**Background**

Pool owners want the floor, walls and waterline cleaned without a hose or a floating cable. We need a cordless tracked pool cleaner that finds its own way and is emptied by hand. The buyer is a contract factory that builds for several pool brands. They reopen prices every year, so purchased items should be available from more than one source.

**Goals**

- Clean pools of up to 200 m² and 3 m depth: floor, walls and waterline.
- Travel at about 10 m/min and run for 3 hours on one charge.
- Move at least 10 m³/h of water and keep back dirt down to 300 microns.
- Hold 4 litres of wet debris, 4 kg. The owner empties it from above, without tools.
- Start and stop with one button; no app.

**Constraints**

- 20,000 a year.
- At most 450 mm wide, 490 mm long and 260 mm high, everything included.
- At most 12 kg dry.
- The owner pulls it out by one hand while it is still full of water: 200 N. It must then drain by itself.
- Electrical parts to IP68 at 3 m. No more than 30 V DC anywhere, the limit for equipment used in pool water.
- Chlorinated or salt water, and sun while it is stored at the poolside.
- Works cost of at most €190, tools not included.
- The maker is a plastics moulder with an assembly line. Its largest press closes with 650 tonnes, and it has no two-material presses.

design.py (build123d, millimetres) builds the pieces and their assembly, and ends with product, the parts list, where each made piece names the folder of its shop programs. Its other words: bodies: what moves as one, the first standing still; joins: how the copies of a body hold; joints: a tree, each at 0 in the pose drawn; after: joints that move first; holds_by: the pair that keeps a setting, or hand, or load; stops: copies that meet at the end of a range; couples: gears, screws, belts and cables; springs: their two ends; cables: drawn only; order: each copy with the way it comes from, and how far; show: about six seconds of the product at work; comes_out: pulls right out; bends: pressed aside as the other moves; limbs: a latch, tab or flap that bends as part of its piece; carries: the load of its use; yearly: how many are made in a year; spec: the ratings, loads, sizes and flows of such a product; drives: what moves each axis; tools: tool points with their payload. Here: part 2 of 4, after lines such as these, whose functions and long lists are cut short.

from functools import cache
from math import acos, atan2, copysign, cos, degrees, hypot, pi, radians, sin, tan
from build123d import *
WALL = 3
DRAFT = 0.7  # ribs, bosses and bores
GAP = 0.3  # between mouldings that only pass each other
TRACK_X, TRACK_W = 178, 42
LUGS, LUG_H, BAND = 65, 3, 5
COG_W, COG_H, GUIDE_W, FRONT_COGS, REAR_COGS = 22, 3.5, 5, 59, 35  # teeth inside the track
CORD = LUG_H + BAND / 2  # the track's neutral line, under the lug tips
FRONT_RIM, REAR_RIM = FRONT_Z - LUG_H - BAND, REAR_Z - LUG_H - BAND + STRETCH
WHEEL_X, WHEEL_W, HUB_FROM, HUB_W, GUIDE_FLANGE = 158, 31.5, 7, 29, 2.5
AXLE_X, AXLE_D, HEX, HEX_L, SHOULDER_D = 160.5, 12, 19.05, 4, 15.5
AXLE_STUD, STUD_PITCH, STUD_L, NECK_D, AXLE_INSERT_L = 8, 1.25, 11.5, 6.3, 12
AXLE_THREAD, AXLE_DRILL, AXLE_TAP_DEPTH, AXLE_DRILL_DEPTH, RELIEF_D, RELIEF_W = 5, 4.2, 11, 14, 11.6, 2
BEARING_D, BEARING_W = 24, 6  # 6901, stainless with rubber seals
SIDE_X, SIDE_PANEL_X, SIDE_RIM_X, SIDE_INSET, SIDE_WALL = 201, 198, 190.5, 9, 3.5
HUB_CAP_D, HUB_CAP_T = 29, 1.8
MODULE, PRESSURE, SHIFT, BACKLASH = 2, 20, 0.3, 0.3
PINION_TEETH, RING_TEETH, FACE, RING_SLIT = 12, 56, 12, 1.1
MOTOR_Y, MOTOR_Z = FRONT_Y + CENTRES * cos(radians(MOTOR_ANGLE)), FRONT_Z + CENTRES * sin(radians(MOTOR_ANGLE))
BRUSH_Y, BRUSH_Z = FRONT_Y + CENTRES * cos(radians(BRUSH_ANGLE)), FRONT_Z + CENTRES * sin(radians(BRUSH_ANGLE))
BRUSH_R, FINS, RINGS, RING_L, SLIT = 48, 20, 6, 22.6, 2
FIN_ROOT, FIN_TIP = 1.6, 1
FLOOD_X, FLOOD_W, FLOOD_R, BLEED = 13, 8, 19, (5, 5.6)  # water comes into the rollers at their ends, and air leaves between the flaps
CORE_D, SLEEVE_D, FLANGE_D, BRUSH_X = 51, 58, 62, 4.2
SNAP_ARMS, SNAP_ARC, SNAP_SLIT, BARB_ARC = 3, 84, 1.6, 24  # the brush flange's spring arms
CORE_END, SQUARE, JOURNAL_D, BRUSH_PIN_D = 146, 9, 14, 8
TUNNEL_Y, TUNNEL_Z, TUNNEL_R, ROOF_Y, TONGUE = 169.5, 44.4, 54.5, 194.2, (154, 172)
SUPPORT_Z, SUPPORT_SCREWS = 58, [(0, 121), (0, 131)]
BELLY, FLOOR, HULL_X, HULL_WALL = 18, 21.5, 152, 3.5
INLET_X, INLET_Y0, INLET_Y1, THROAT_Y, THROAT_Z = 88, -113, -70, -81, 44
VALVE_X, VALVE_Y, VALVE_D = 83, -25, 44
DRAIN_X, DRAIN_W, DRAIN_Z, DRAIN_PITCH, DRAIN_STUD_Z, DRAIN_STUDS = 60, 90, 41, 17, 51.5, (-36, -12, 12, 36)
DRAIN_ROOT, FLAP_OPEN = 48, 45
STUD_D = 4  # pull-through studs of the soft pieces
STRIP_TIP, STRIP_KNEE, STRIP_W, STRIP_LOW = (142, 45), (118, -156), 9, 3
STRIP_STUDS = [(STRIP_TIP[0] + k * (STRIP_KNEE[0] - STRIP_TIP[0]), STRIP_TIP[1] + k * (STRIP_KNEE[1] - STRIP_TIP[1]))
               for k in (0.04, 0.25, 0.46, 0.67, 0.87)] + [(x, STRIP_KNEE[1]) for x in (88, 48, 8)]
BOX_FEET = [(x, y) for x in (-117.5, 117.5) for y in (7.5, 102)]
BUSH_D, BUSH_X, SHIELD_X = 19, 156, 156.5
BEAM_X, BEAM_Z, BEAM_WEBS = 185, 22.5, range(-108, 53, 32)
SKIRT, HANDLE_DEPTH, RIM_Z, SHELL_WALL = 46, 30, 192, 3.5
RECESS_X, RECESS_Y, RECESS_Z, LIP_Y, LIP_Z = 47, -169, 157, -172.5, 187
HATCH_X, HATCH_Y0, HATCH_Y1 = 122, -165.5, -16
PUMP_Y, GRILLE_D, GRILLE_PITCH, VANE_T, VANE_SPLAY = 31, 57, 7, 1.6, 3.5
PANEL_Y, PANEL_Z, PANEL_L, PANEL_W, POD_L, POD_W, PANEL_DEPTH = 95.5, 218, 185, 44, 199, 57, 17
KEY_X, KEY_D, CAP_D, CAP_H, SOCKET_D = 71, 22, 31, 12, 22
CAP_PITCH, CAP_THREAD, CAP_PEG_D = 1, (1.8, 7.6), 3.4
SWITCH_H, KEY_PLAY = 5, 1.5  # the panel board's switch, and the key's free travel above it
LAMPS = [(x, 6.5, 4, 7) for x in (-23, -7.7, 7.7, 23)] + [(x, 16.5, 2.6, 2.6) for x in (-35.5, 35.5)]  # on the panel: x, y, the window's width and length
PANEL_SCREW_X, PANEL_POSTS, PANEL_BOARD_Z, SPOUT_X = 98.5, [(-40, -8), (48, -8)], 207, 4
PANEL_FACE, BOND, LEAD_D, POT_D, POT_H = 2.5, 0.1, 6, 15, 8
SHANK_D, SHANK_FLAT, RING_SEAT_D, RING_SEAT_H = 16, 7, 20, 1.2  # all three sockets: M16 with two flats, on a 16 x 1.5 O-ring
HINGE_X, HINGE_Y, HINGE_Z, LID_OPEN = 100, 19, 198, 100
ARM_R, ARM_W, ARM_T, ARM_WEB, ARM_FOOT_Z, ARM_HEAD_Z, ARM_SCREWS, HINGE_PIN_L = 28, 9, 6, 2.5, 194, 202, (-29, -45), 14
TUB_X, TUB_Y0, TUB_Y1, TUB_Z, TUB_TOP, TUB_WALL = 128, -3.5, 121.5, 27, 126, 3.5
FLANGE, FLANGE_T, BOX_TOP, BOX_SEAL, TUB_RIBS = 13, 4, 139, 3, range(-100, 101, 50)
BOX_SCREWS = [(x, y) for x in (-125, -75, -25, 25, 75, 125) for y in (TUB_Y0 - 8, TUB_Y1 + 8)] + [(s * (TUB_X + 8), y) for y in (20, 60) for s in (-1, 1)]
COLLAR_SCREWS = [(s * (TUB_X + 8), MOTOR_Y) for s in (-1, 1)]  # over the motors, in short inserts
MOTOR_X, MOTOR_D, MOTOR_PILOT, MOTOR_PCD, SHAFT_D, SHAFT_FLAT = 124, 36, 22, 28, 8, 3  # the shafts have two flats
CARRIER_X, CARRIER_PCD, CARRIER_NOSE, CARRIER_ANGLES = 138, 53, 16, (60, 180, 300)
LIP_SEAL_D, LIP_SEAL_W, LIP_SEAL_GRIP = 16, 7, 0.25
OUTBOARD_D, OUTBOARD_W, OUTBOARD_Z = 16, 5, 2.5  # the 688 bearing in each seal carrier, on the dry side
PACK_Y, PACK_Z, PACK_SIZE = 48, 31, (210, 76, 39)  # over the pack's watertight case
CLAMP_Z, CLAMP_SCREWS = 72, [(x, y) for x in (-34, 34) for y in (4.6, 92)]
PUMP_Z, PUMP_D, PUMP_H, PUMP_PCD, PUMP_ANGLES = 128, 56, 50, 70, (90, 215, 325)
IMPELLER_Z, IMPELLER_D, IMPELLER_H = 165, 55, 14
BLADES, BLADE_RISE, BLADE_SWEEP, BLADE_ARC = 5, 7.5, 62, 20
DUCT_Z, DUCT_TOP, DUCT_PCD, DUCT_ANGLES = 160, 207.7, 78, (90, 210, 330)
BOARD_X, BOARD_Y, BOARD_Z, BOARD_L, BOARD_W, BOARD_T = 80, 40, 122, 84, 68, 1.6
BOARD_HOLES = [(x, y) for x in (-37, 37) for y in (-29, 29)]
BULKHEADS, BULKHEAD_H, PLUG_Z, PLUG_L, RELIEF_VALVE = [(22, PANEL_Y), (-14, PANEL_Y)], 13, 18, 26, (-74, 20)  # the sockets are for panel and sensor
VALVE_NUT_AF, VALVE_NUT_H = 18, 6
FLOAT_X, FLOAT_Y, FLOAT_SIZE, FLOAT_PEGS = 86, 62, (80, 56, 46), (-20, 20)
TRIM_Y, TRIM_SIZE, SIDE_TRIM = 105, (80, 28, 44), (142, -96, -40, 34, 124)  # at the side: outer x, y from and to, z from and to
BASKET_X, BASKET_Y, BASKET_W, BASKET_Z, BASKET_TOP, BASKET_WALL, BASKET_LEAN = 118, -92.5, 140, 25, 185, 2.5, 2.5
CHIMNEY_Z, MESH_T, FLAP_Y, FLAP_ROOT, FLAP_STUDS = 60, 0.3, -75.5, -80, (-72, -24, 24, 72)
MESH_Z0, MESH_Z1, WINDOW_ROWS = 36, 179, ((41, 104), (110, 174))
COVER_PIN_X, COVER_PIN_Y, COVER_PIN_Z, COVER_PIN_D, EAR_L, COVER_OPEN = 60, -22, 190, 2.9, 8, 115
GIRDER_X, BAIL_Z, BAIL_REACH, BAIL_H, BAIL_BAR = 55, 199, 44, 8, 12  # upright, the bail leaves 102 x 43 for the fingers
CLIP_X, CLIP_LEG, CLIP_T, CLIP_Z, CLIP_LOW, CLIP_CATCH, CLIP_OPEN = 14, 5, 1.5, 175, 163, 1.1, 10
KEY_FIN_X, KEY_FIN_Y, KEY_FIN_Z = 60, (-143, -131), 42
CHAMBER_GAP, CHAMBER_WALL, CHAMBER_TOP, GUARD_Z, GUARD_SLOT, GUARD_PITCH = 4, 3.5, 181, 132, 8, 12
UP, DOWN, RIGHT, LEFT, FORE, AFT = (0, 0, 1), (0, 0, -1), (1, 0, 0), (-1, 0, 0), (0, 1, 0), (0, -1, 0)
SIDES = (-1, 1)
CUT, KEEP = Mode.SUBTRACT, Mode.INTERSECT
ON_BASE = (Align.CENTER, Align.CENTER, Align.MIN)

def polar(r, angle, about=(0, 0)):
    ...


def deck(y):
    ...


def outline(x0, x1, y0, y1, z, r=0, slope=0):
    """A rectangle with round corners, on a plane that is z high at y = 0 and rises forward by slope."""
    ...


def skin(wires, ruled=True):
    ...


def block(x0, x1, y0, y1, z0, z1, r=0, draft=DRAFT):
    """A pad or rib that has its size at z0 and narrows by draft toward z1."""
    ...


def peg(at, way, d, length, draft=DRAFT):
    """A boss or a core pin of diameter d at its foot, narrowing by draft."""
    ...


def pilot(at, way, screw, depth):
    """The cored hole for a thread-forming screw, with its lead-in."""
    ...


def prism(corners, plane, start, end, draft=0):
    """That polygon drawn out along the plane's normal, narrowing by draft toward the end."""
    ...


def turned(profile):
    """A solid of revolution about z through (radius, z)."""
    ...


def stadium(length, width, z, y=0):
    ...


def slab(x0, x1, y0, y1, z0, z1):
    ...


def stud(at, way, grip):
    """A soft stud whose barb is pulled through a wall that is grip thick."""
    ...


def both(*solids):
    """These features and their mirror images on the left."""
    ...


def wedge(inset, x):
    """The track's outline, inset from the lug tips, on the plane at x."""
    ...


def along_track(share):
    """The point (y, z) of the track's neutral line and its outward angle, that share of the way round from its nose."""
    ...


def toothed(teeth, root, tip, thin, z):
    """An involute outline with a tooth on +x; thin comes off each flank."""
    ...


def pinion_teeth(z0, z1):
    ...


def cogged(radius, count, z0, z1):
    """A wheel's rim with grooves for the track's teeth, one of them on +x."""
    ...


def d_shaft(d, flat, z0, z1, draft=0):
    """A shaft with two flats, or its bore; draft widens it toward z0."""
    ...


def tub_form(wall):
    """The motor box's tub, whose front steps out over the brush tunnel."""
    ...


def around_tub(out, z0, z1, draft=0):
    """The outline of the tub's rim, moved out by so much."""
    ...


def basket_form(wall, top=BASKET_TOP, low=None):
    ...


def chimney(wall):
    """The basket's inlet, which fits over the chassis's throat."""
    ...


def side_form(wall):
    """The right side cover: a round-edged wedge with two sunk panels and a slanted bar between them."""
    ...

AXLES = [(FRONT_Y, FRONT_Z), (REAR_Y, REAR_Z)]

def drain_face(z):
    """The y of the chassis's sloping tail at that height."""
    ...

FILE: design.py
@cache
def make_hinge_arm():
    """A goose neck, about its pin."""
    spoke, foot = 180 + LID_OPEN, ARM_FOOT_Z - HINGE_Z
    with BuildPart() as part:
        with BuildSketch(Plane.YZ):
            Circle(ARM_R + ARM_W)
            Circle(ARM_R, mode=CUT)
            Polygon((0, foot + 3), (-60, foot + 3), (-60, -60), polar(80, spoke), (0, 0), align=None, mode=KEEP)
            with Locations(Location(polar((ARM_R + ARM_W - 0.4) / 2, spoke), spoke)):
                Rectangle(ARM_R + ARM_W - 0.4, ARM_W)
            Circle(5.5)
            Circle(1.97, mode=CUT)
        extrude(amount=ARM_T / 2, both=True)
        heel, toe = HATCH_Y1 - HINGE_Y - 2, ARM_SCREWS[1] - HINGE_Y - 6
        add(both(prism([(toe, foot), (heel, foot), (heel, foot + 3.5), (toe, foot + 3.5)], Plane.YZ, 0, 6.5, 0.55)))
        add(slab(-ARM_T / 2, ARM_T / 2, ARM_SCREWS[0] + 4.5 - HINGE_Y, -ARM_R - 0.5, foot, ARM_HEAD_Z - HINGE_Z))
        add([peg((0, y - HINGE_Y, foot), UP, 4, 4, 0) for y in ARM_SCREWS], mode=CUT)
        # Pockets on both sides leave an I-section
        with BuildSketch(*[Plane.YZ.offset(x) for x in (-ARM_T / 2, ARM_T / 2)]):
            Circle(ARM_R + ARM_W - ARM_WEB)
            Circle(ARM_R + ARM_WEB, mode=CUT)
            Polygon((0, 1.5), (-60, 1.5), (-60, -60), polar(80, spoke), (0, 0), align=None, mode=KEEP)
            with Locations(Location(polar((ARM_R + ARM_W + 2) / 2, spoke), spoke)):
                Rectangle(ARM_R + ARM_W - 7, ARM_W - 2 * ARM_WEB)
            with Locations((-36.5, 0.6)):
                Rectangle(9, 1.8)
        extrude(amount=(ARM_T - ARM_WEB) / 2, both=True, mode=CUT)
    return part.part


# ---------------------------------------------------------------- control panel; its pieces are drawn about the middle of its face


def shank_hole(depth):
    """For a socket whose flange lies on z = 0: the O-ring's seat, and under it a hole with two flats."""
    return d_shaft(SHANK_D + 0.2, SHANK_FLAT + 0.1, -depth, 0) + peg((0, 0, 0), DOWN, RING_SEAT_D, RING_SEAT_H, 0)


def windows(play):
    """The lamps' windows, or the pipes that fill them."""
    with BuildSketch() as sketch:
        for x, y, width, length in LAMPS:
            with Locations((x, y)):
                Circle(width / 2 - play) if width == length else RectangleRounded(width - 2 * play, length - 2 * play, 0.8 - play)
    return sketch.sketch


KEY_SEAT, KEY_RING_R, SOCKET_BOSS = -4.1, KEY_D / 2 + 5.5, 4.2


@cache
def make_panel():
    cup = lambda wall, low: skin([stadium(PANEL_L - 2 * wall + d, PANEL_W - 2 * wall + d, z) for z, d in ((low, 0.45), (-1.25 * wall, 0))])
    board = PANEL_BOARD_Z - PANEL_Z
    with BuildPart() as part:
        add(cup(0, -PANEL_DEPTH))
        add(both(block(PANEL_L / 2 - 3, PANEL_SCREW_X + 4.5, -5, 5, -PANEL_DEPTH, 2.5 - PANEL_DEPTH, 3)))
        add(cup(2, -PANEL_DEPTH - 0.01), mode=CUT)
        add([peg((x, y, board), UP, 6.2, -board - 2, -DRAFT) for x, y in PANEL_POSTS])
        add([pilot((x, y, board), UP, 2.9, 9) for x, y in PANEL_POSTS], mode=CUT)
        # The collar in which the key ring is bonded, and the boss that keeps the socket from turning
        r = KEY_RING_R + BOND
        add([Pos(KEY_X, 0) * turned([(r + 0.05, KEY_SEAT - 2), (r + 1.4, KEY_SEAT - 2), (r + 1.5, -2), (r - 0.05, -2)]),
             peg((-KEY_X, 0, -SOCKET_BOSS), UP, RING_SEAT_D + 3, 2, -DRAFT)])
        add([Pos(-KEY_X, 0) * shank_hole(SOCKET_BOSS), peg((KEY_X, 0, 0), DOWN, KEY_D, PANEL_FACE, 0)], mode=CUT)
        extrude(windows(0), -PANEL_FACE, mode=CUT)
        add(both(peg((PANEL_SCREW_X, 0, -PANEL_DEPTH), UP, 3.3, 3, 0)), mode=CUT)
    return part.part


@cache
def make_panel_back():
    """Bonded all round on the cup's rim and, by its lip, 3 deep inside the wall. The lead's sheath ends in the well underneath.."""
    z, x, lip = -PANEL_DEPTH, SPOUT_X, 3.6 + 2 * BOND
    with BuildPart() as part:
        with BuildSketch(Plane.XY.offset(z)):
            SlotOverall(PANEL_L, PANEL_W)
        extrude(amount=-2)
        with BuildSketch(Plane.XY.offset(z)):
            SlotOverall(PANEL_L - lip, PANEL_W - lip)
            SlotOverall(PANEL_L - lip - 3, PANEL_W - lip - 3, mode=CUT)
        extrude(amount=3)
        add(peg((x, 0, z - 1), DOWN, POT_D + 4, POT_H + 1, 1))
        add([peg((x, 0, z), DOWN, LEAD_D + 0.1, 2, 0), peg((x, 0, z - 2), DOWN, POT_D, POT_H, -1)], mode=CUT)
        add(peg((KEY_X, 0, z), UP, 3, PANEL_BOARD_Z - BOARD_T - PANEL_Z - z - 0.1))  # props the board under the switch
    return part.part


@cache
def make_light_guide():
    """Its plate and pipes are bonded into the panel with clear adhesive."""
    with BuildPart() as part:
        with BuildSketch(Plane.XY.offset(-PANEL_FACE)):
            with Locations((0, 9.75)):
                RectangleRounded(80, 19.5, 2)
        extrude(amount=-1.5)
        extrude(windows(BOND / 2), -PANEL_FACE)
    return part.part


def make_key_ring():
    """Bonded into the panel's collar, round the key.."""
    r = KEY_D / 2
    with BuildPart() as part:
        add(turned([(r - 1.5, KEY_SEAT - 2), (KEY_RING_R, KEY_SEAT - 2), (KEY_RING_R - 0.1, -PANEL_FACE), (r + 3.3, -PANEL_FACE),
                    (r + 3.2, KEY_SEAT), (r - 1.5, KEY_SEAT)]))
    return part.part


@cache
def make_button():
    """A silicone key, 50 Shore A, whose flange the key ring squeezes by a fifth. Deep water bends it within its free travel, and leaves the switch open."""
    r, tip = KEY_D / 2, PANEL_BOARD_Z + SWITCH_H + KEY_PLAY - PANEL_Z
    with BuildPart() as part:
        add(turned([(0, tip), (2, tip), (2.4, -2), (r - 2, -2), (r - 1.5, KEY_SEAT), (r + 2.5, KEY_SEAT), (r + 2.5, KEY_SEAT + 2), (r, KEY_SEAT + 2),
                    (r, 0.6, 0.6), *[(ring + out, z) for ring in (8.6, 6) for out, z in ((0.7, 0.6), (0.4, 0), (-0.4, 0), (-0.7, 0.6))], (0, 0.6)]))
    return part.part


@cache
def make_charging_cap():
    r, crown, minor, (start, end) = CAP_D / 2, CAP_H - 2.7, (SOCKET_D - CAP_PITCH) / 2, CAP_THREAD
    with BuildPart() as part:
        add(turned([(0, crown), (minor - 0.05, crown), (minor, end), (SOCKET_D / 2, end), (SOCKET_D / 2, start), (SOCKET_D / 2 + GAP, start),
                    (SOCKET_D / 2 + GAP + 0.1, 0.9), (13.2, 0.9), (13.3, 0), (r - 0.7, 0), (r - 1.1, CAP_H, 1.2), (0, CAP_H)]))
        add([peg((0, 0, CAP_H), UP, CAP_PEG_D, 2, 0), peg((0, 0, CAP_H + 2), UP, CAP_PEG_D + 1.5, 0.9, 35)])  # it turns in the tether's eye
        rib = prism([(r - 2, -0.75), (r, -0.55), (r, 0.55), (r - 2, 0.75)], Plane.XY, 0, CAP_H - 1.6, 1)
        with PolarLocations(0, 36):
            add(rib)
    return part.part


@cache
def make_tether():
    """From the crown of the cap, round to its hole in the shell; about the cap's crown."""
    end = (146 - PANEL_Y, 181 - PANEL_Z - GAP - CAP_H)
    with BuildPart() as part:
        with BuildLine(Plane.YZ):
            start = Line((0, 1.4), (end[0] - 32, 1.4))
            bend = TangentArc(start @ 1, (end[0], -30.6), tangent=(1, 0))
            Line(bend @ 1, end)
        with BuildSketch(Plane((0, 0, 1.4), RIGHT, FORE)):
            Circle(1.3)
        sweep()
        add(prism([(-6, -4.2, 3.4), (6, -4.2, 3.4), (1.8, 15), (-1.8, 15)], Plane.XY, 0, 2.9))
        add(Pos(0, *end) * turned([(0, -2.5), (0.8, -2.5), (2, 0.5), (1.2, 1), (0, 1)]))
        add([peg((0, 0, 0), UP, CAP_PEG_D + GAP, 3, 0), peg((0, 0, 1.8), UP, CAP_PEG_D + 1.9, 2, 0)], mode=CUT)
    return part.part


def make_panel_board():
    with BuildPart() as part:
        with BuildSketch():
            with Locations((17, 0)):
                SlotOverall(143, 38)
            with Locations((-36, 0)):
                RectangleRounded(37, 38, 2)
            with Locations(*PANEL_POSTS):
                Circle(1.6, mode=CUT)
        extrude(amount=BOARD_T)
    return part.part


# ---------------------------------------------------------------- running gear; wheels and gears lie along their own z, which points outward


@cache
def make_track():
    """80 Shore A, and drawn as short as it is moulded: the idler stretches it. Its teeth pass on both sides of the wheels' flanges, which guide it both ways."""
    half, inner = TRACK_W / 2, CORD - LUG_H - BAND
    lug = skin([outline(-half, half, -3.6, 3.6, CORD - LUG_H - 0.6), outline(1.2 - half, half - 1.2, -2, 2, CORD)])
    tooth = lambda x0, x1: prism([(-1, inner - COG_H), (1, inner - COG_H), (1.8, inner + 0.5), (-1.8, inner + 0.5)], Plane.YZ, x0, x1)
    cog, guide = tooth(-COG_W / 2, COG_W / 2), tooth(-COG_W / 2 - GUIDE_FLANGE - 1 - GUIDE_W, -COG_W / 2 - GUIDE_FLANGE - 1)
    spots = lambda count: [Location((0, *at), (angle - 90, 0, 0)) for at, angle in (along_track(k / count) for k in range(count))]
    with BuildPart() as part:
        extrude(Face(wedge(LUG_H, -half)), TRACK_W, dir=RIGHT)
        extrude(Face(wedge(LUG_H + BAND, -half)), TRACK_W, dir=RIGHT, mode=CUT)
        add([place * solid for solid in (lug, guide) for place in spots(LUGS)] + [place * cog for place in spots(2 * LUGS)])
    return part.part


WEB_Z, RIM_FROM, RIM_WALL = FACE + 2, TRACK_X - COG_W / 2 - 0.5 - WHEEL_X, 2.5


def wheel(radius, cogs, ribs):
    """Grooved rim with a guide flange, web, ribs and a hub for two bearings, which the axle's shoulder and the side cover keep in."""
    inner, seat, mid = radius - COG_H - GAP - RIM_WALL, BEARING_D / 2 - 0.035, WEB_Z + WALL / 2
    with BuildPart() as part:
        add([cogged(radius, cogs, RIM_FROM, WHEEL_W), peg((0, 0, RIM_FROM), DOWN, 2 * radius + 0.02, GUIDE_FLANGE, 0)])
        add([peg((0, 0, WEB_Z), DOWN, 2 * inner, 12, -DRAFT), peg((0, 0, WEB_Z + WALL), UP, 2 * inner - 0.5, 20, -0.6)], mode=CUT)
        rib = block(13, inner + 1, -1.1, 1.1, WEB_Z + 2, HUB_W - 3, draft=0.6)
        with PolarLocations(0, ribs, 180 / ribs):
            add(rib)
        add(turned([(0, HUB_FROM), (14.7, HUB_FROM), (14.9, mid), (14.7, HUB_W), (0, HUB_W)]))
        low, high = HUB_FROM + BEARING_W, HUB_W - BEARING_W
        add(turned([(0, HUB_FROM), (seat + 0.5, HUB_FROM), (seat, HUB_FROM + 0.5), (seat, low), (11, low), (10.9, mid), (11, high), (seat, high),
                    (seat, HUB_W - 0.5), (seat + 0.5, HUB_W), (0, HUB_W)]), mode=CUT)
    return part.part


@cache
def make_front_wheel():
    pitch, lean = MODULE * RING_TEETH / 2, WEB_Z * tan(radians(0.6))
    tip, root = pitch - MODULE * (0.85 - SHIFT), pitch + MODULE * (1.25 + SHIFT)
    with BuildPart() as part:
        add(wheel(FRONT_RIM, FRONT_COGS, 8))
        # Ring gear, and the slit that keeps it and the rim thin
        add(peg((0, 0, WEB_Z), DOWN, 2 * (root + RIM_WALL + RING_SLIT), WEB_Z, -DRAFT) - peg((0, 0, WEB_Z), DOWN, 2 * root, WEB_Z), mode=CUT)
        spaces = skin([toothed(RING_TEETH, tip + d, root + d, -BACKLASH / 2 - d, z) for d, z in ((lean, 0), (0, WEB_Z))])
        add(peg((0, 0, WEB_Z), DOWN, 2 * (root + RIM_WALL), WEB_Z) - spaces)
        with BuildSketch(Plane.XY.offset(WEB_Z)):
            with PolarLocations(39, 4):
                Trapezoid(32, 26, 72, rotation=90)
            fillet(vertices(), 6)
        extrude(amount=WALL, mode=CUT)
    return part.part


@cache
def make_idler():
    with BuildPart() as part:
        add(wheel(REAR_RIM, REAR_COGS, 6))
    return part.part


AXLE_END, AXLE_CHAMFER = WHEEL_X + HUB_W + GAP - AXLE_X, 0.5  # the side cover seats on the axle, so its screw doesn't load the balls
AXLE_SEAT, AXLE_SHOULDER, STUD_CHAMFER = AXLE_D - 0.02, WHEEL_X + HUB_FROM - AXLE_X, 0.8


@cache
def make_axle():
    """Seats for two 6901 bearings. A socket on the hexagon drives its M8 stud into the chassis's insert, with thread-locking compound,
    three times as tight as the M5 side screw in its other end.."""
    stud, neck, seat, relief = AXLE_STUD / 2, NECK_D / 2, AXLE_SEAT / 2, AXLE_SHOULDER + RELIEF_W
    with BuildPart() as part:
        with BuildSketch():
            RegularPolygon(HEX / 2, 6, major_radius=False)
        extrude(amount=HEX_L)
        add(turned([(0, -STUD_L), (stud - STUD_CHAMFER, -STUD_L), (stud, STUD_CHAMFER - STUD_L), (stud, -RELIEF_W), (neck, -RELIEF_W), (neck, 0), (0, 0)]))
        add(turned([(0, HEX_L), (SHOULDER_D / 2, HEX_L), (SHOULDER_D / 2, AXLE_SHOULDER), (RELIEF_D / 2, AXLE_SHOULDER), (RELIEF_D / 2, relief),
                    (seat, relief), (seat, AXLE_END - AXLE_CHAMFER), (seat - AXLE_CHAMFER, AXLE_END), (0, AXLE_END)]))
        with Locations((0, 0, AXLE_END)):
            CounterSinkHole(AXLE_THREAD / 2, AXLE_THREAD / 2 + 0.2, AXLE_TAP_DEPTH, 90)
            Hole(AXLE_DRILL / 2, AXLE_DRILL_DEPTH)
    return part.part


CUP_X, CUP_R, SIDE_SCREW_X = 190.2, 10.4, 190
SKID_X, SKID_Z = TRACK_X - 8, LUG_H + BAND + COG_H + GAP


@cache
def make_right_side_cover():
    end, heel, toe = AXLE_X + AXLE_END, BEAM_WEBS[0] - 2, BEAM_WEBS[-1] + 2
    with BuildPart() as part:
        add(side_form(0))
        add(side_form(SIDE_WALL), mode=CUT)
        # The skid over the track's lower run, with ribs, and gussets that bear under the chassis's beam
        sole = [(heel - 8, SKID_Z + 3.6), (heel, SKID_Z), (toe, SKID_Z), (toe + 8, SKID_Z + 3.6)]
        skid = prism(sole + [(y, z + WALL) for y, z in sole[::-1]], Plane.YZ, SIDE_RIM_X + 9, SKID_X, 0.55)
        rib = lambda y, top, x: prism([(y - 1.2, SKID_Z + 1.5), (y + 1.2, SKID_Z + 1.5), (y + 1.2, top), (y - 1.2, top)], Plane.YZ, SIDE_X, x, 0.6)
        ribs = [rib(y, deck(y) - 50, SIDE_RIM_X - 4) + rib(y, BEAM_Z, SKID_X + 2) for y in BEAM_WEBS]
        add([solid & (side_form(1.4) + slab(150, SIDE_RIM_X - 1, -130, 70, 0, 150)) for solid in (skid, *ribs)])
        # Cups that bear on the axles, with slots for the hub caps' legs
        for y, z in AXLES:
            at = Plane((0, y, z), FORE, RIGHT)
            add(at * turned([(0, end), (SHOULDER_D / 2, end), (SHOULDER_D / 2 + 0.1, CUP_X), (CUP_R + 2.4, CUP_X), (CUP_R + 2.6, SIDE_PANEL_X - 1),
                             (0, SIDE_PANEL_X - 1)]))
            add(at * turned([(0, end), (2.75, end), (2.75, SIDE_SCREW_X), (5.2, SIDE_SCREW_X), (5.3, CUP_X + 2.5), (CUP_R, CUP_X + 2.5),
                             (CUP_R + 0.1, SIDE_PANEL_X), (0, SIDE_PANEL_X)]), mode=CUT)
            add([at * slab(k * 8, k * (CUP_R - 0.5), -2.9, 2.9, CUP_X, CUP_X + 2.5) for k in SIDES], mode=CUT)
    return part.part


def make_left_side_cover():
    with BuildPart() as part:
        add(make_right_side_cover().mirror(Plane.YZ))
    return part.part


@cache
def make_hub_cap():
    """Its barbs slope both ways, so that it can be prised off the side screw."""
    r, catch = CUP_R - 0.6, CUP_X - 0.1 - SIDE_PANEL_X
    with BuildPart() as part:
        Cylinder(HUB_CAP_D / 2, HUB_CAP_T, align=ON_BASE)
        chamfer(part.edges().sort_by(Axis.Z)[-1], 0.7)
        leg = prism([(r - 1.35, 0.5), (r - 1, catch - 2.2), (r - 0.2, catch - 2.2), (r + 0.65, catch - 0.7), (r + 0.65, catch - 0.4), (r, catch),
                     (r, 0.5)], Plane.XZ, -3, 3)
        add(both(leg & block(-20, 20, -2.6, 2.6, 1, -12)))
    return part.part


def cored_teeth():
    """Pinion teeth on a rim that six pockets keep thin."""
    return pinion_teeth(0, FACE) - [peg((*polar(7.4, 30 + 60 * k), FACE), DOWN, 3, FACE - 2.5) for k in range(6)]


PINION_SEAT, GEAR_SEAT = 7, -9


@cache
def make_pinion():
    with BuildPart() as part:
        add([cored_teeth(), peg((0, 0, 0), DOWN, 13, 3, 1)])
        add([d_shaft(SHAFT_D + 0.02, SHAFT_FLAT + 0.01, -3, PINION_SEAT, 0.55), peg((0, 0, -3), UP, SHAFT_D + 1.2, 0.6, 45)], mode=CUT)
        add([peg((0, 0, PINION_SEAT), UP, 4.4, 3, 0), peg((0, 0, PINION_SEAT + 2.5), UP, 8.5, 3, -1)], mode=CUT)
    return part.part


@cache
def make_brush_gear():
    shoulder, half = CORE_END - WHEEL_X, SQUARE / 2
    with BuildPart() as part:
        add([cored_teeth(), peg((0, 0, 0), DOWN, JOURNAL_D, -shoulder, 0.55), block(-half, half, -half, half, shoulder, shoulder - 9.6, 1, 0.55)])
        add([peg((0, 0, GEAR_SEAT), UP, 8.2, 22, -0.6), peg((0, 0, GEAR_SEAT), DOWN, 4.3, 14, -0.55)], mode=CUT)
    return part.part


@cache
def make_brush_bush():
    r, bore, z0, z1 = BUSH_D / 2 + 0.04, JOURNAL_D / 2 + 0.12, CORE_END + GAP - BUSH_X, WHEEL_X - GAP - BUSH_X
    with BuildPart() as part:
        add(turned([(bore, z0), (r - 0.6, z0), (r - 0.08, z0 + 0.8), (r, 0), (r + 2, 0), (r + 2, z1), (bore + 0.6, z1), (bore + 0.12, z1 - 0.5)]))
        add(block(r - 1, r + 1.1, -1.45, 1.45, 0, -5))  # a key against turning; the gear keeps it in
    return part.part


BRUSH_END = BRUSH_X + RINGS * RING_L


def core_bores():
    """The bore that runs on the centre support, and the square socket for the gear."""
    half = SQUARE / 2 + 0.05
    return [peg((0, 0, 1.8), UP, BRUSH_PIN_D + 0.4, 11, 0.55) + peg((0, 0, 1.8), UP, BRUSH_PIN_D + 1.4, 0.6, 45),
            block(-half, half, -half, half, CORE_END, CORE_END - 10, 1, 0.55) + pilot((0, 0, CORE_END - 10), DOWN, 3.9, 14.5)]


@cache
def make_brush_core():
    """An open cage of discs on two crossed webs, parted along its length. The flat web keys the rings.
    Slots in the discs let it flood from end to end.."""
    r = CORE_D / 2

    def disc(z, radius, thick):
        lean = radius * tan(radians(0.6))
        lens = [(-radius - 1, z - thick / 2 + lean), (0, z - thick / 2), (radius + 1, z - thick / 2 + lean), (radius + 1, z + thick / 2 - lean),
                (0, z + thick / 2), (-radius - 1, z + thick / 2 - lean)]
        return prism(lens, Plane.YZ, -40, 40) & peg((0, 0, z - 5), UP, 2 * radius, 10, 0)

    with BuildPart() as part:
        add(slab(-r - 1.8, r + 1.8, -1.5, 1.5, BRUSH_X - 0.5, BRUSH_END))
        add(prism([(-1.5, 0), (-1.2, 0.2 - r), (1.2, 0.2 - r), (1.5, 0), (1.2, r - 0.2), (-1.2, r - 0.2)], Plane.XY, BRUSH_X - 0.5, BRUSH_END - 1.5))
        add([disc(BRUSH_X - 1.1, FLANGE_D / 2, 2.2), disc(BRUSH_END - 1.6, r, 3.2)] + [disc(BRUSH_X + k * RING_L, r, 3.2) for k in range(1, RINGS)])
        add([peg((0, 0, 1.8), UP, 14.5, 15, 0), peg((0, 0, CORE_END), DOWN, 16, 13.5, 0), peg((0, 0, CORE_END - 13), DOWN, 9, 14, 0)])
        slot = prism([(FLOOD_X + k * FLOOD_W / 2, z) for k, z in ((-1, BRUSH_X + 5), (1, BRUSH_X + 5), (1, CORE_END), (-1, CORE_END))], Plane.XZ, 1.5, r, -1)
        add(core_bores() + both(slot, slot.mirror(Plane.XZ)), mode=CUT)
        # The flange's groove and lead-in
        add([tube(15.2, 20, BRUSH_END + 3.5, BRUSH_END + 5.1), turned([(7.5, CORE_END), (8.1, CORE_END - 0.7), (8.1, CORE_END)])], mode=CUT)
    return part.part


@cache
def make_brush_ring():
    """One row of flaps, 50 Shore A, drawn 2 % under the core."""
    with BuildPart() as part:
        with BuildSketch():
            Circle(SLEEVE_D / 2)
        extrude(amount=RING_L)
        with BuildSketch(Plane.XY.offset(SLIT / 2)):
            with PolarLocations(0, FINS):
                Polygon((SLEEVE_D / 2 - 1, -FIN_ROOT / 2), (BRUSH_R, -FIN_TIP / 2), (BRUSH_R, FIN_TIP / 2), (SLEEVE_D / 2 - 1, FIN_ROOT / 2), align=None)
        extrude(amount=RING_L - SLIT)
        with BuildSketch():
            Circle(CORE_D / 2 - 0.55)
            Rectangle(CORE_D + 3.8, 3.1)
        extrude(amount=RING_L, mode=CUT)
        # A bleed notch for each of the core's four channels
        with BuildSketch():
            with PolarLocations(SLEEVE_D / 2, 4, 45):
                Rectangle(12, BLEED[0])
        extrude(amount=BLEED[1], mode=CUT)
    return part.part

@cache
def make_brush_flange():
    """Its windows flood the roller, and leave three arcs of the hub free as spring arms, whose barbs snap into the core's groove by hand."""
    high, plate, hub, end = CORE_END - BRUSH_END, 2.2, 10.6, SNAP_ARC / 2
    sector = lambda a0, a1: [(0, 0), polar(40, a0), polar(40, a1)]
    with BuildSketch() as window:
        Circle(FLOOD_R)
        Circle(hub, mode=CUT)
        Polygon(*sector(-end, end), align=None, mode=KEEP)
        fillet(vertices(), 1.5)
    slit = block(6, hub + 2, -SNAP_SLIT, 0, 0, high, draft=-DRAFT).rotate(Axis.Z, end)
    tip = end - degrees(SNAP_SLIT / 8)
    barb = turned([(8.1, 3.6), (9, 3.6), (9, 5), (8.1, 5), (7.65, 4.55), (7.65, 4.1)]) & prism(sector(tip - BARB_ARC, tip), Plane.XY, 0, high)
    with BuildPart() as part:
        add(turned([(8.5, 0), (FLANGE_D / 2, 0), (FLANGE_D / 2, plate), (hub, plate), (hub - 0.2, high), (8.15, high), (8.1, 5), (8.1, 3.6), (8.15, 0.5)]))
        with PolarLocations(0, SNAP_ARMS):
            add(barb)
            add([Solid.extrude(window.sketch.face(), (0, 0, plate)), slit], mode=CUT)
    return part.part


@cache
def make_brush_support():
    foot = SUPPORT_Z - WALL
    with BuildPart() as part:
        with BuildSketch(Plane.YZ):
            with Locations((BRUSH_Y, BRUSH_Z)):
                Circle(24)
            Polygon((135, foot), (150, BRUSH_Z - 14), (BRUSH_Y + 16, BRUSH_Z + 16), (TONGUE[1], 90), (TONGUE[1], 102), (TONGUE[0], 102),
                    (TONGUE[0], 88), (136, 70), align=None)
        extrude(amount=1.5, both=True)
        add(both(peg((0, BRUSH_Y, BRUSH_Z), RIGHT, BRUSH_PIN_D + 0.05, 11, 0.55),
                 prism([(117.2, foot), (138, foot), (138, SUPPORT_Z), (117.2, SUPPORT_Z)], Plane.YZ, 0, 4.4, 0.55)))
        add(both(peg((0, BRUSH_Y, BRUSH_Z), RIGHT, 3.4, 12, -1)) + [peg((x, y, foot), UP, 4, 3, 0) for x, y in SUPPORT_SCREWS], mode=CUT)
    return part.part


# ---------------------------------------------------------------- soft pieces on the hull


@cache
def make_right_belly_strip():
    half = STRIP_W / 2
    with BuildPart() as part:
        with BuildLine(Plane.XY.offset(BELLY)) as path:
            FilletPolyline((GAP, STRIP_KNEE[1]), STRIP_KNEE, STRIP_TIP, radius=20)
        with BuildSketch(Plane((GAP, STRIP_KNEE[1], 0), FORE, RIGHT)):
            Polygon((-half, BELLY), (-half, BELLY - 2), (-2, BELLY - 3.2), (-0.9, STRIP_LOW), (0.9, STRIP_LOW), (2, BELLY - 3.2), (half, BELLY - 2),
                    (half, BELLY), align=None)
        sweep(path=path.wire())
        add([stud((x, y, BELLY), UP, FLOOR - BELLY) for x, y in STRIP_STUDS])
    return part.part


def make_left_belly_strip():
    with BuildPart() as part:
        add(make_right_belly_strip().mirror(Plane.YZ))
    return part.part


@cache
def make_belly_valve():
    """An umbrella valve: suction holds it shut, and the water in a lifted hull opens it."""
    with BuildPart() as part:
        add([turned([(0, -2), (VALVE_D / 2 - 3, -1.7), (VALVE_D / 2, -0.7), (VALVE_D / 2, 0), (0, 0)]), stud((0, 0, 0), UP, FLOOR - BELLY)])
    return part.part


@cache
def make_drain_flap():
    """Five tongues that hang over the drain windows; drawn on the chassis's tail."""
    low, high, thick = DRAIN_Z - 8.5, DRAIN_STUD_Z + 3.3, 1.5
    with BuildPart() as part:
        add(prism([(drain_face(low), low), (drain_face(high), high), (drain_face(high) - thick, high), (drain_face(low) - thick, low)], Plane.YZ,
                  -DRAIN_W / 2, DRAIN_W / 2))
        add([slab((k + 0.5) * DRAIN_PITCH - 0.6, (k + 0.5) * DRAIN_PITCH + 0.6, -210, -180, low - 1, DRAIN_ROOT) for k in range(-2, 2)], mode=CUT)
        add([stud((x, drain_face(DRAIN_STUD_Z) - 0.7, DRAIN_STUD_Z), FORE, 5.2) - behind_drain(thick - 0.2) for x in DRAIN_STUDS])
    return part.part


def behind_drain(depth):
    return prism([(drain_face(20) - depth, 20), (drain_face(70) - depth, 70), (-260, 70), (-260, 20)], Plane.YZ, -150, 150)


# ---------------------------------------------------------------- the sealed motor box and the pump

MOTOR_AXIS = Plane((0, MOTOR_Y, MOTOR_Z), FORE, RIGHT)
MOTOR_SCREWS = [polar(MOTOR_PCD / 2, 45 + 90 * k) for k in range(4)]
CARRIER_SCREWS = [polar(CARRIER_PCD / 2, a) for a in CARRIER_ANGLES]
PUMP_SCREWS = [polar(PUMP_PCD / 2, a) for a in PUMP_ANGLES]
DUCT_SCREWS = [polar(DUCT_PCD / 2, a) for a in DUCT_ANGLES]
COLLAR_BORE, GLAND_X = 39, CARRIER_X - 2.8  # the carrier's O-ring lies between GLAND_X and its plate
GROOVE, GROOVE_DEPTH = -0.3, 2.3


def foot_pilots():
    """Blind holes in the floor: for the screws from the chassis, and to core out the clamp's posts."""
    return [pilot((x, y, TUB_Z), UP, 3.9, 14.5) for x, y in BOX_FEET] + [peg((x, y, TUB_Z), UP, 4.8, CLAMP_Z - TUB_Z - 17.5, 0.55) for x, y in CLAMP_SCREWS]


def collar_bores():
    """In the right end wall: the motor's pilot and screw holes, the O-ring's seat and the carrier's screw holes."""
    seat = MOTOR_X + TUB_WALL
    bore = turned([(0, MOTOR_X - 1), (MOTOR_PILOT / 2 + 0.05, MOTOR_X - 1), (MOTOR_PILOT / 2 + 0.05, seat), (18, seat), (18.1, GLAND_X),
                   (COLLAR_BORE / 2, GLAND_X),
                   (COLLAR_BORE / 2, CARRIER_X - 0.5), (COLLAR_BORE / 2 + 0.4, CARRIER_X), (0, CARRIER_X)])
    holes = [peg((x, y, MOTOR_X - 1), UP, 3.3, 5, 0) for x, y in MOTOR_SCREWS] + [pilot((x, y, CARRIER_X), DOWN, 2.9, 10) for x, y in CARRIER_SCREWS]
    return [MOTOR_AXIS * solid for solid in (bore, *holes)]


@cache
def make_tub():
    floor, under = TUB_Z + TUB_WALL, TUB_TOP - FLANGE_T
    with BuildPart() as part:
        add([tub_form(0), around_tub(FLANGE, TUB_TOP, under, 1)])
        add([peg((x, y, under + 0.5), DOWN, 10, 8.5) for x, y in BOX_SCREWS])
        # Ribs against the water's pressure
        add([block(x - 1.5, x + 1.5, TUB_Y0 - 9, TUB_Y0 + 3, under + 0.5, TUB_Z + 22, draft=0.55)
             & prism([(TUB_Y0 - 2, TUB_Z), (9, TUB_Z), (9, TUB_TOP), (TUB_Y0 - 8, TUB_TOP)], Plane.YZ, -150, 150) for x in TUB_RIBS])
        # End collars round the motors' screws, with bosses for the seal carriers
        collar = peg((0, 0, CARRIER_X), DOWN, COLLAR_BORE + 5, 17, -0.6) + [peg((x, y, CARRIER_X), DOWN, 7, 17, -0.6) for x, y in CARRIER_SCREWS]
        add(both(MOTOR_AXIS * collar))
        add(tub_form(TUB_WALL), mode=CUT)
        add(both(MOTOR_AXIS * peg((0, 0, MOTOR_X), UP, MOTOR_D - 2, 1, 0)))
        add(both(*collar_bores()), mode=CUT)
        # Flange: the seal's groove, and holes for the shop's inserts, which are 5 over the knurl
        add(around_tub(GROOVE + 1.9, TUB_TOP, TUB_TOP - GROOVE_DEPTH) - around_tub(GROOVE - 1.9, TUB_TOP, TUB_TOP - GROOVE_DEPTH), mode=CUT)
        add([peg((x, y, TUB_TOP), DOWN, 4.85, 9.5, 0.55) for x, y in BOX_SCREWS]
            + [peg((x, y, TUB_TOP), DOWN, 4.85, FLANGE_T, 0.55) for x, y in COLLAR_SCREWS], mode=CUT)
        add([peg((x, y, TUB_TOP), DOWN, 6.2, 0.7, 45) for x, y in BOX_SCREWS + COLLAR_SCREWS], mode=CUT)  # lead-in, and room for the melt
        # Floor: blind feet, the battery's bed and the clamp's posts
        add([peg((x, y, TUB_Z + 17), DOWN, 9, 15, -1) & tub_form(1.5) for x, y in BOX_FEET])
        length, width, _ = PACK_SIZE
        add([block(x - 1.2, x + 1.2, PACK_Y - width / 2, PACK_Y + width / 2, floor - 1, PACK_Z) for x in range(-90, 91, 36)])
        add(both(*[block(length / 2 + GAP, length / 2 + 3, PACK_Y + y - 7, PACK_Y + y + 7, floor - 1, 50) for y in (-24, 24)]))
        add([block(-20, 20, PACK_Y + k * (width / 2 + 1.6) - 1.3, PACK_Y + k * (width / 2 + 1.6) + 1.3, floor - 1, 50) for k in SIDES])
        add([peg((x, y, CLAMP_Z), DOWN, 8, CLAMP_Z - floor + 1, -0.55) for x, y in CLAMP_SCREWS])
        add([block(x - 3.9, x + 3.9, TUB_Y0 + 2.5, y, CLAMP_Z, floor - 1, draft=-0.55) for x, y in CLAMP_SCREWS if y < PACK_Y])
        add(foot_pilots() + [pilot((x, y, CLAMP_Z), DOWN, 3.9, 14.5) for x, y in CLAMP_SCREWS], mode=CUT)
    return part.part


@cache
def make_box_lid():
    ceiling = BOX_TOP - TUB_WALL
    with BuildPart() as part:
        add([around_tub(FLANGE, TUB_TOP, TUB_TOP + TUB_WALL, 1), around_tub(-0.5, TUB_TOP + 1, BOX_TOP, 3),
             around_tub(-TUB_WALL - GAP, TUB_TOP, TUB_TOP - 2.5, 2)])
        add([around_tub(-5.8, TUB_TOP - 3, TUB_TOP + 2, 1), around_tub(-6, TUB_TOP + 1, ceiling, 1)], mode=CUT)
        add([peg((x, y, TUB_TOP), UP, 4.5, TUB_WALL, 0) for x, y in BOX_SCREWS + COLLAR_SCREWS], mode=CUT)
        # The leads' sockets go in from inside, the relief valve from outside; its hole serves for the leak test first.
        # Its nut is bonded in a pocket, so that it can be screwed in when the box is shut
        hexagon = lambda across: [polar(across / 2 / cos(pi / 6), 60 * k, RELIEF_VALVE) for k in range(6)]
        add(prism(hexagon(VALVE_NUT_AF + 4.4), Plane.XY, ceiling, ceiling - VALVE_NUT_H, DRAFT)
            - prism(hexagon(VALVE_NUT_AF + 2 * BOND), Plane.XY, ceiling, ceiling - VALVE_NUT_H, -2))
        add([facing((x, y, ceiling), DOWN) * shank_hole(TUB_WALL) for x, y in BULKHEADS], mode=CUT)
        add([peg((*RELIEF_VALVE, ceiling), UP, 12.2, TUB_WALL, 0), peg((*RELIEF_VALVE, BOX_TOP), DOWN, 14.4, 0.8, 0)], mode=CUT)
        # Ribs against the water's pressure
        add([block(x - 1.2, x + 1.2, TUB_Y0 + 4, TUB_Y1 - 4, ceiling + 1, TUB_TOP + 2) for x in (-92, -56, 56, 92)])
        # The pump's pilot, seal seat and bosses
        r = LIP_SEAL_D / 2
        add(Pos(0, PUMP_Y) * turned([(0, PUMP_Z + 2), (r + 2.6, PUMP_Z + 2), (r + 2.8, ceiling + 1), (r + 2.7, BOX_TOP + LIP_SEAL_W),
                                     (0, BOX_TOP + LIP_SEAL_W)]))
        top = BOX_TOP + LIP_SEAL_W
        add(Pos(0, PUMP_Y) * turned([(0, PUMP_Z), (r + 0.2, PUMP_Z), (r + 0.05, ceiling), (4.6, ceiling), (4.6, BOX_TOP),
                                     (r - LIP_SEAL_GRIP / 2, BOX_TOP), (r - LIP_SEAL_GRIP / 2, top - 0.6), (r + 0.4, top), (0, top)]), mode=CUT)
        hanging = [(x, PUMP_Y + y, PUMP_Z, 3.5) for x, y in PUMP_SCREWS] + [(BOARD_X + x, BOARD_Y + y, BOARD_Z, 2.9) for x, y in BOARD_HOLES]
        add([peg((x, y, z), UP, 2.2 * d, ceiling + 1 - z, -DRAFT) for x, y, z, d in hanging])
        add([pilot((x, y, z), UP, d, ceiling + 1 - z) for x, y, z, d in hanging], mode=CUT)
        # Posts for the duct, and pegs for the floats
        add([peg((x, PUMP_Y + y, DUCT_Z), DOWN, 8.2, DUCT_Z - BOX_TOP + 1, -DRAFT) for x, y in DUCT_SCREWS])
        add([pilot((x, PUMP_Y + y, DUCT_Z), DOWN, 3.9, DUCT_Z - BOX_TOP - 0.5) for x, y in DUCT_SCREWS], mode=CUT)
        pegs = [(s * FLOAT_X + x, y) for s in SIDES for x in FLOAT_PEGS for y in (FLOAT_Y, TRIM_Y)]
        add([peg((x, y, BOX_TOP - 1), UP, 10.4, 21, 1) - peg((x, y, BOX_TOP), UP, 5.4, 21, -1) for x, y in pegs])
    return part.part


@cache
def make_box_seal():
    with BuildPart() as part:
        path = outline(-TUB_X - GROOVE, TUB_X + GROOVE, TUB_Y0 - GROOVE, TUB_Y1 + GROOVE, TUB_TOP - GROOVE_DEPTH / 2, 6 + GROOVE)
        with BuildSketch(Plane(path @ 0, z_dir=path % 0)):
            Circle(BOX_SEAL / 2)
        sweep(path=path)
    return part.part


@cache
def make_seal_carrier():
    """Shuts the collar, and holds the shaft's outboard bearing and its lip seal in line."""
    r, seat, bore, shoulder = LIP_SEAL_D / 2, CARRIER_NOSE - LIP_SEAL_W, OUTBOARD_D / 2 - 0.035, OUTBOARD_Z + OUTBOARD_W
    with BuildPart() as part:
        with BuildSketch():
            Circle(COLLAR_BORE / 2 + 2.5)
            with Locations(*CARRIER_SCREWS):
                Circle(4.2)
            with PolarLocations(CARRIER_PCD / 2 - 3, 3, CARRIER_ANGLES[0]):
                Rectangle(6, 8.3)
            with Locations(*CARRIER_SCREWS):
                Circle(1.65, mode=CUT)
        extrude(amount=WALL)
        add(turned([(15.4, -5), (17.3, -5), (17.9, -4), (17.9, 0.5), (15.2, 0.5)]))
        add(peg((0, 0, 1), UP, 2 * r + 5.8, CARRIER_NOSE - 1, 0.8))
        add(turned([(0, 0), (bore + 0.5, 0), (bore + 0.4, OUTBOARD_Z - 0.5), (bore, OUTBOARD_Z), (bore, shoulder), (6.7, shoulder), (6.7, seat),
                    (r - LIP_SEAL_GRIP / 2, seat), (r - LIP_SEAL_GRIP / 2, CARRIER_NOSE - 0.6), (r + 0.4, CARRIER_NOSE), (0, CARRIER_NOSE)]), mode=CUT)
    return part.part


@cache
def make_battery_clamp():
    ys = sorted({y for _, y in CLAMP_SCREWS})
    with BuildPart() as part:
        add(block(-43, 43, ys[0] - 3.8, ys[1] + 3.8, 0, WALL, 3))
        add(both(block(39.5, 41.7, ys[0] - 2, ys[1] + 2, 1, 11)) + [block(-40, 40, 69, 71.2, 1, 9)])  # ribs round the pump motor
        with Locations(*CLAMP_SCREWS):
            Hole(2.2)
    return part.part


PAD_SIZE = (80, 64, 3)


def make_battery_pad():
    with BuildPart() as part:
        with BuildSketch():
            RectangleRounded(*PAD_SIZE[:2], 3)
        extrude(amount=PAD_SIZE[2])
    return part.part


def make_main_board():
    with BuildPart() as part:
        with BuildSketch():
            RectangleRounded(BOARD_L, BOARD_W, 3)
            with Locations(*BOARD_HOLES):
                Circle(1.6, mode=CUT)
        extrude(amount=BOARD_T)
    return part.part


def helicoid(r0, r1, a0, a1):
    """A sector between two radii and two angles, screwed up through the blades' height."""
    with BuildSketch() as sketch:
        with BuildLine():
            inner, outer = (ThreePointArc(*(polar(r, a) for a in (a0, (a0 + a1) / 2, a1))) for r in (r0, r1))
            Line(inner @ 0, outer @ 0)
            Line(inner @ 1, outer @ 1)
        make_face()
    return Solid.extrude_linear_with_rotation(sketch.sketch.face(), (0, 0, 0), (0, 0, BLADE_RISE), -BLADE_SWEEP)


def blade_plan():
    """The sector that a blade covers, which leaves a land on both of its edges."""
    return prism([(0, 0), *[polar(40, angle) for angle in (-BLADE_SWEEP - 1.5, -BLADE_SWEEP / 2, 1.5)]], Plane.XY, 0, BLADE_RISE)


IMPELLER_SEAT = 7


@cache
def make_impeller():
    blade = helicoid(6, IMPELLER_D / 2, -BLADE_ARC / 2, BLADE_ARC / 2) & blade_plan()
    with BuildPart() as part:
        add(turned([(0, -5), (7.2, -5), (7.5, 0), (7.35, IMPELLER_H - 2.5), (6.6, IMPELLER_H), (0, IMPELLER_H)]))
        with PolarLocations(0, BLADES):
            add(blade)
        add([d_shaft(SHAFT_D + 0.02, SHAFT_FLAT + 0.01, -5, IMPELLER_SEAT, 0.55), peg((0, 0, -5), UP, SHAFT_D + 1.2, 0.6, 45)], mode=CUT)
        add([peg((0, 0, IMPELLER_SEAT), UP, 4.4, 3, 0), peg((0, 0, IMPELLER_SEAT + 2.5), UP, 8.5, 5, -1)], mode=CUT)
    return part.part


@cache
def make_duct():
    r, high = IMPELLER_D / 2 + 0.9, DUCT_TOP - DUCT_Z
    with BuildPart() as part:
        with BuildSketch():
            Circle(r + 6)
            with PolarLocations(DUCT_PCD / 2 - 3, 3, DUCT_ANGLES[0]):
                SlotOverall(16, 10)
            with Locations(*DUCT_SCREWS):
                Circle(2.2, mode=CUT)
        extrude(amount=WALL)
        add(peg((0, 0, 1), UP, 2 * r + 5.4, high - 1, 0.6))
        add(turned([(0, 0), (r + 3, 0), (r + 0.9, 1.2), (r, 4), (r - 0.45, high), (0, high)]), mode=CUT)
    return part.part


@cache
def pegged_foam(size):
    """Rigid closed-cell foam; the shell keeps it on its pegs."""
    length, width, high = size
    with BuildPart() as part:
        add(block(-length / 2, length / 2, -width / 2, width / 2, 0, high, 10, 1.5))
        fillet(part.edges().group_by(Axis.Z)[-1], 4)
        add([peg((x, 0, 0), UP, 9.7, 22, 1) for x in FLOAT_PEGS], mode=CUT)
    return part.part


def make_float():
    return pegged_foam(FLOAT_SIZE)


def make_front_trim_float():
    return pegged_foam(TRIM_SIZE)


@cache
def make_side_trim_float():
    """Bonded on the filter chamber's right wall, where it is drawn; turned half round, it fits the left one."""
    x, y0, y1, z0, z1 = SIDE_TRIM
    with BuildPart() as part:
        add(block(110, x, y0, y1, z0, z1, 6, 0) - basket_form(-CHAMBER_GAP - CHAMBER_WALL, RIM_Z - WALL, FLOOR))
    return part.part


# ---------------------------------------------------------------- the filter basket


def basket_wall(turn):
    """The inner face of one of the basket's walls: its x runs along the wall, its y up the wall from z = 0, its z inward."""
    out = Vector(*polar(1, turn), 0)
    half = (BASKET_W / 2 if turn % 180 else BASKET_X) - BASKET_WALL - BASKET_TOP * tan(radians(BASKET_LEAN))
    return Plane(Vector(0, BASKET_Y, 0) + out * half, out.cross(Vector(UP)), Vector(0, 0, tan(radians(BASKET_LEAN))) - out)


WINDOWS = {0: ((-50, -3), (3, 50)), 90: ((-98, -53), (-47, -3), (3, 47), (53, 98))}
COVER_WINDOWS = [(x0, x1, y0, y1) for x0, x1 in ((-102, -65), (-52, -3), (3, 52), (65, 102)) for y0, y1 in ((-55, -3), (3, 55))]
MESHES = {"long": (205, MESH_Z1 - MESH_Z0), "short": (109, MESH_Z1 - MESH_Z0), "top": (212, 118)}


def basket_windows(turn):
    wall = basket_wall(turn)
    upright = Plane(wall.origin, wall.x_dir, (wall.z_dir.X, wall.z_dir.Y, 0))
    return [prism([(u0, z0, 3), (u1, z0, 3), (u1, z1, 3), (u0, z1, 3)], upright, 0, -22) for u0, u1 in WINDOWS[turn % 180] for z0, z1 in WINDOW_ROWS]


def key_pocket(wall):
    """Takes the chassis's fin; the wrong way round, the basket stands on the fin and the lid won't shut."""
    out = 1.5 + wall
    return block(KEY_FIN_X - 1.6 - out, KEY_FIN_X + 1.6 + out, KEY_FIN_Y[0] - out, KEY_FIN_Y[1] + out, BASKET_Z - 1 + 0.8 * wall, KEY_FIN_Z + out, draft=1)


BASKET_REAR, EAR_X = BASKET_Y - BASKET_W / 2, COVER_PIN_X + EAR_L
CLIP_Y, LEDGE = BASKET_REAR - 0.3, 4.8  # the clip's inner face; how far the ledges reach ahead of the cover's pivots


@cache
def make_basket():
    with BuildPart() as part:
        add(basket_form(0))
        add(basket_form(BASKET_WALL), mode=CUT)
        add([window for turn in (0, 90, 180, 270) for window in basket_windows(turn)], mode=CUT)
        add([chimney(BASKET_WALL), key_pocket(BASKET_WALL)])
        add([chimney(0), key_pocket(0), block(4 - INLET_X, INLET_X - 4, INLET_Y0 + 2, THROAT_Y - 1, CHIMNEY_Z - 4, CHIMNEY_Z + 1, 3, 0)], mode=CUT)
        add([peg((x, FLAP_Y, CHIMNEY_Z), DOWN, STUD_D, 4, 0) for x in FLAP_STUDS], mode=CUT)
        # The nub for the cover's clip: a ramp above, square below
        nub, tip = CLIP_X - CLIP_LEG - 0.6, CLIP_Y - CLIP_CATCH
        add(prism([(tip, CLIP_Z), (BASKET_REAR + 1.5, CLIP_Z), (BASKET_REAR + 1.5, CLIP_Z + 8), (tip, CLIP_Z + 1)], Plane.YZ, -nub, nub))
        # Hinge ears on their ledges; the ends of their screws are the cover's pivots
        ledge = prism([(COVER_PIN_Y - 2, BASKET_TOP - 3), (COVER_PIN_Y + LEDGE, BASKET_TOP - 2.8), (COVER_PIN_Y + LEDGE, BASKET_TOP),
                       (COVER_PIN_Y - 2, BASKET_TOP)], Plane.YZ, COVER_PIN_X - 6, EAR_X)
        ear = prism([(COVER_PIN_Y - 3, BASKET_TOP), (COVER_PIN_Y + 3, BASKET_TOP), (COVER_PIN_Y + 3, COVER_PIN_Z + 3, 2.9),
                     (COVER_PIN_Y - 3, COVER_PIN_Z + 3, 2.9)], Plane.YZ, COVER_PIN_X + GAP, EAR_X)
        add(both(ledge, ear))
        add(both(pilot((EAR_X, COVER_PIN_Y, COVER_PIN_Z), LEFT, COVER_PIN_D, EAR_L)), mode=CUT)
    return part.part


def clip_window():
    return block(CLIP_LEG - CLIP_X, CLIP_X - CLIP_LEG, BASKET_REAR - 5, BASKET_REAR + 0.1, CLIP_Z - 0.2, BASKET_TOP + 3, draft=-0.6)


@cache
def make_basket_cover():
    """Two girders lead the bail's load to the hinge and, by the rear rib, to the clip."""
    y0, y1, x, top = BASKET_REAR, BASKET_Y + BASKET_W / 2, BASKET_X - BASKET_WALL - 0.5, BASKET_TOP + BASKET_WALL
    y, z, rest = COVER_PIN_Y, COVER_PIN_Z, BAIL_Z - BAIL_H / 2
    with BuildPart() as part:
        add(block(-BASKET_X, BASKET_X, y0, y1 - 1.2, BASKET_TOP, top, 15, 1))
        lip = lambda i, z1, draft: block(-x + i, x - i, y0 + 3 + i, y1 - 4 - i, BASKET_TOP, z1, 12 - i, draft)
        add(lip(0.1, BASKET_TOP - 3, 8) - lip(2.4, BASKET_TOP - 4, -1))
        add([block(x0, x1, BASKET_Y + v0, BASKET_Y + v1, BASKET_TOP, top, 3, 0) for x0, x1, v0, v1 in COVER_WINDOWS], mode=CUT)
        add(both(slab(COVER_PIN_X - 6.5, EAR_X + 1, y - 4.8, y + 5, BASKET_TOP - 4, top)), mode=CUT)
        # Girders, with posts whose screws are the bail's pivots
        girder = prism([(y0 + 2, top - 1), (y - 5, top - 1), (y - 2, rest), (y0 + 22, rest), (y0 + 6, top + 4), (y0 + 1.8, top + 4)], Plane.YZ, 40, 70)
        post = prism([(BASKET_Y - 3.3, top - 1), (BASKET_Y + 3.3, top - 1), (BASKET_Y + 3.1, BAIL_Z + 3.1, 3),
                      (BASKET_Y - 3.1, BAIL_Z + 3.1, 3)], Plane.YZ, 40, 70)
        across = lambda width: block(GIRDER_X - 0.1, GIRDER_X + width + 0.1, -200, 0, top - 1, 210, draft=0.6)
        add(both(girder & across(BASKET_WALL), post & across(EAR_L)) + [block(-GIRDER_X - 1, GIRDER_X + 1, y0 + 2.5, y0 + 5, top - 1, top + 4)])
        add(both(pilot((GIRDER_X + EAR_L, BASKET_Y, BAIL_Z), LEFT, COVER_PIN_D, EAR_L),
                 peg((GIRDER_X + EAR_L / 2, BASKET_Y, BASKET_TOP), UP, 3.2, 10)), mode=CUT)
        # Knuckles, whose heels meet the basket's ledges when it leans past its balance
        heel = polar(hypot(LEDGE - 0.6, z - BASKET_TOP), degrees(atan2(BASKET_TOP - z, LEDGE - 0.6)) + COVER_OPEN, (y, z))
        add(both(prism([(y - 10, top - 1), (y - 10, BASKET_TOP + 0.5), (y - 2, z - 4.3), (y + 2.5, z - 3.6), (y + 4.5, z - 0.6), (y + 4.1, z + 2.3), heel,
                        (y - 1, heel[1]), (y - 4, z + 3.2)], Plane.YZ, COVER_PIN_X - 5, COVER_PIN_X)))
        add(peg((-80, y, z), RIGHT, COVER_PIN_D + GAP, 160, 0), mode=CUT)
        # The clip, a stirrup whose lower edge a fingertip pulls outward with about 8 N
        add([block(-CLIP_X, CLIP_X, CLIP_Y - CLIP_T - 0.15, CLIP_Y + 0.15, BASKET_TOP, CLIP_LOW, draft=0.55),
             block(-CLIP_X, CLIP_X, CLIP_Y - CLIP_T - 0.15, y0 + 2, BASKET_TOP, top, draft=1)])
        add(clip_window(), mode=CUT)
    return part.part


def bail_channel(wall):
    x = GIRDER_X + BASKET_WALL + 3 - wall
    return block(-x, x, wall - BAIL_REACH, BAIL_BAR - BAIL_REACH - wall, -BAIL_H / 2, BAIL_H / 2 - wall, 1, 1)


@cache
def make_bail():
    """About its pivots. It folds either way on to the cover's girders, high enough for a fingertip to get under it."""
    x, arm, bar = GIRDER_X - GAP, 3.5, BAIL_BAR / 2 - BAIL_REACH
    with BuildPart() as part:
        with BuildSketch():
            with Locations((0, bar)):
                RectangleRounded(2 * (GIRDER_X + BASKET_WALL + 3), BAIL_BAR, 3)
            with Locations(*[(s * (x - arm / 2 - 0.2), bar / 2) for s in SIDES]):
                Rectangle(arm, -bar)
        extrude(amount=BAIL_H / 2, both=True, taper=1)
        faces = part.faces().sort_by(Axis.Z)
        chamfer(faces[0].edges() + faces[-1].edges(), 0.8)
        add(both(peg((x, 0, 0), LEFT, BAIL_H + 0.6, 5.5, 0)))
        add([bail_channel(BASKET_WALL), peg((-x, 0, 0), RIGHT, COVER_PIN_D + GAP, 2 * x, 0)], mode=CUT)
    return part.part


def notch(x, width, z0, z1, y):
    """Through the wall at y, narrowing from its mouth at z0."""
    return block(x - width / 2, x + width / 2, y - 12, y + 12, z0, z1)


def chamber_notches():
    """The top edge is low at both ends, under the hinge arms and the finger recess. A comb lets water through to the pump, and keeps fingers from it."""
    rear, front = BASKET_REAR, BASKET_Y + BASKET_W / 2
    return [*[block(-160, 160, y - 24, y + 24, CHAMBER_TOP, RIM_Z, draft=-20) for y in (rear, front)], notch(0, 2 * RECESS_X + 12, RIM_Z, RECESS_Z - 5, rear),
            *[notch(k * GUARD_PITCH, GUARD_SLOT, CHAMBER_TOP + 1, GUARD_Z, front) for k in range(-8, 9)]]


def chamber_drains():
    return both(notch(DRAIN_X + 6, 64, BELLY, DRAIN_Z, BASKET_REAR), notch(VALVE_X, 38, BELLY, FLOOR + 9, VALVE_Y))


@cache
def make_filter_chamber():
    """Guides the basket. It stands round the chassis's ribs, and the shell's rim holds its side walls down."""
    with BuildPart() as part:
        add(basket_form(-CHAMBER_GAP - CHAMBER_WALL, RIM_Z - WALL, FLOOR))
        add(basket_form(-CHAMBER_GAP, RIM_Z, BELLY), mode=CUT)
        add(chamber_notches() + chamber_drains(), mode=CUT)
    return part.part


def mesh(kind):
    with BuildPart() as part:
        with BuildSketch():
            RectangleRounded(*MESHES[kind], 3)
        extrude(amount=MESH_T)
    return part.part


def make_long_mesh():
    return mesh("long")


def make_short_mesh():
    return mesh("short")


def make_top_mesh():
    return mesh("top")
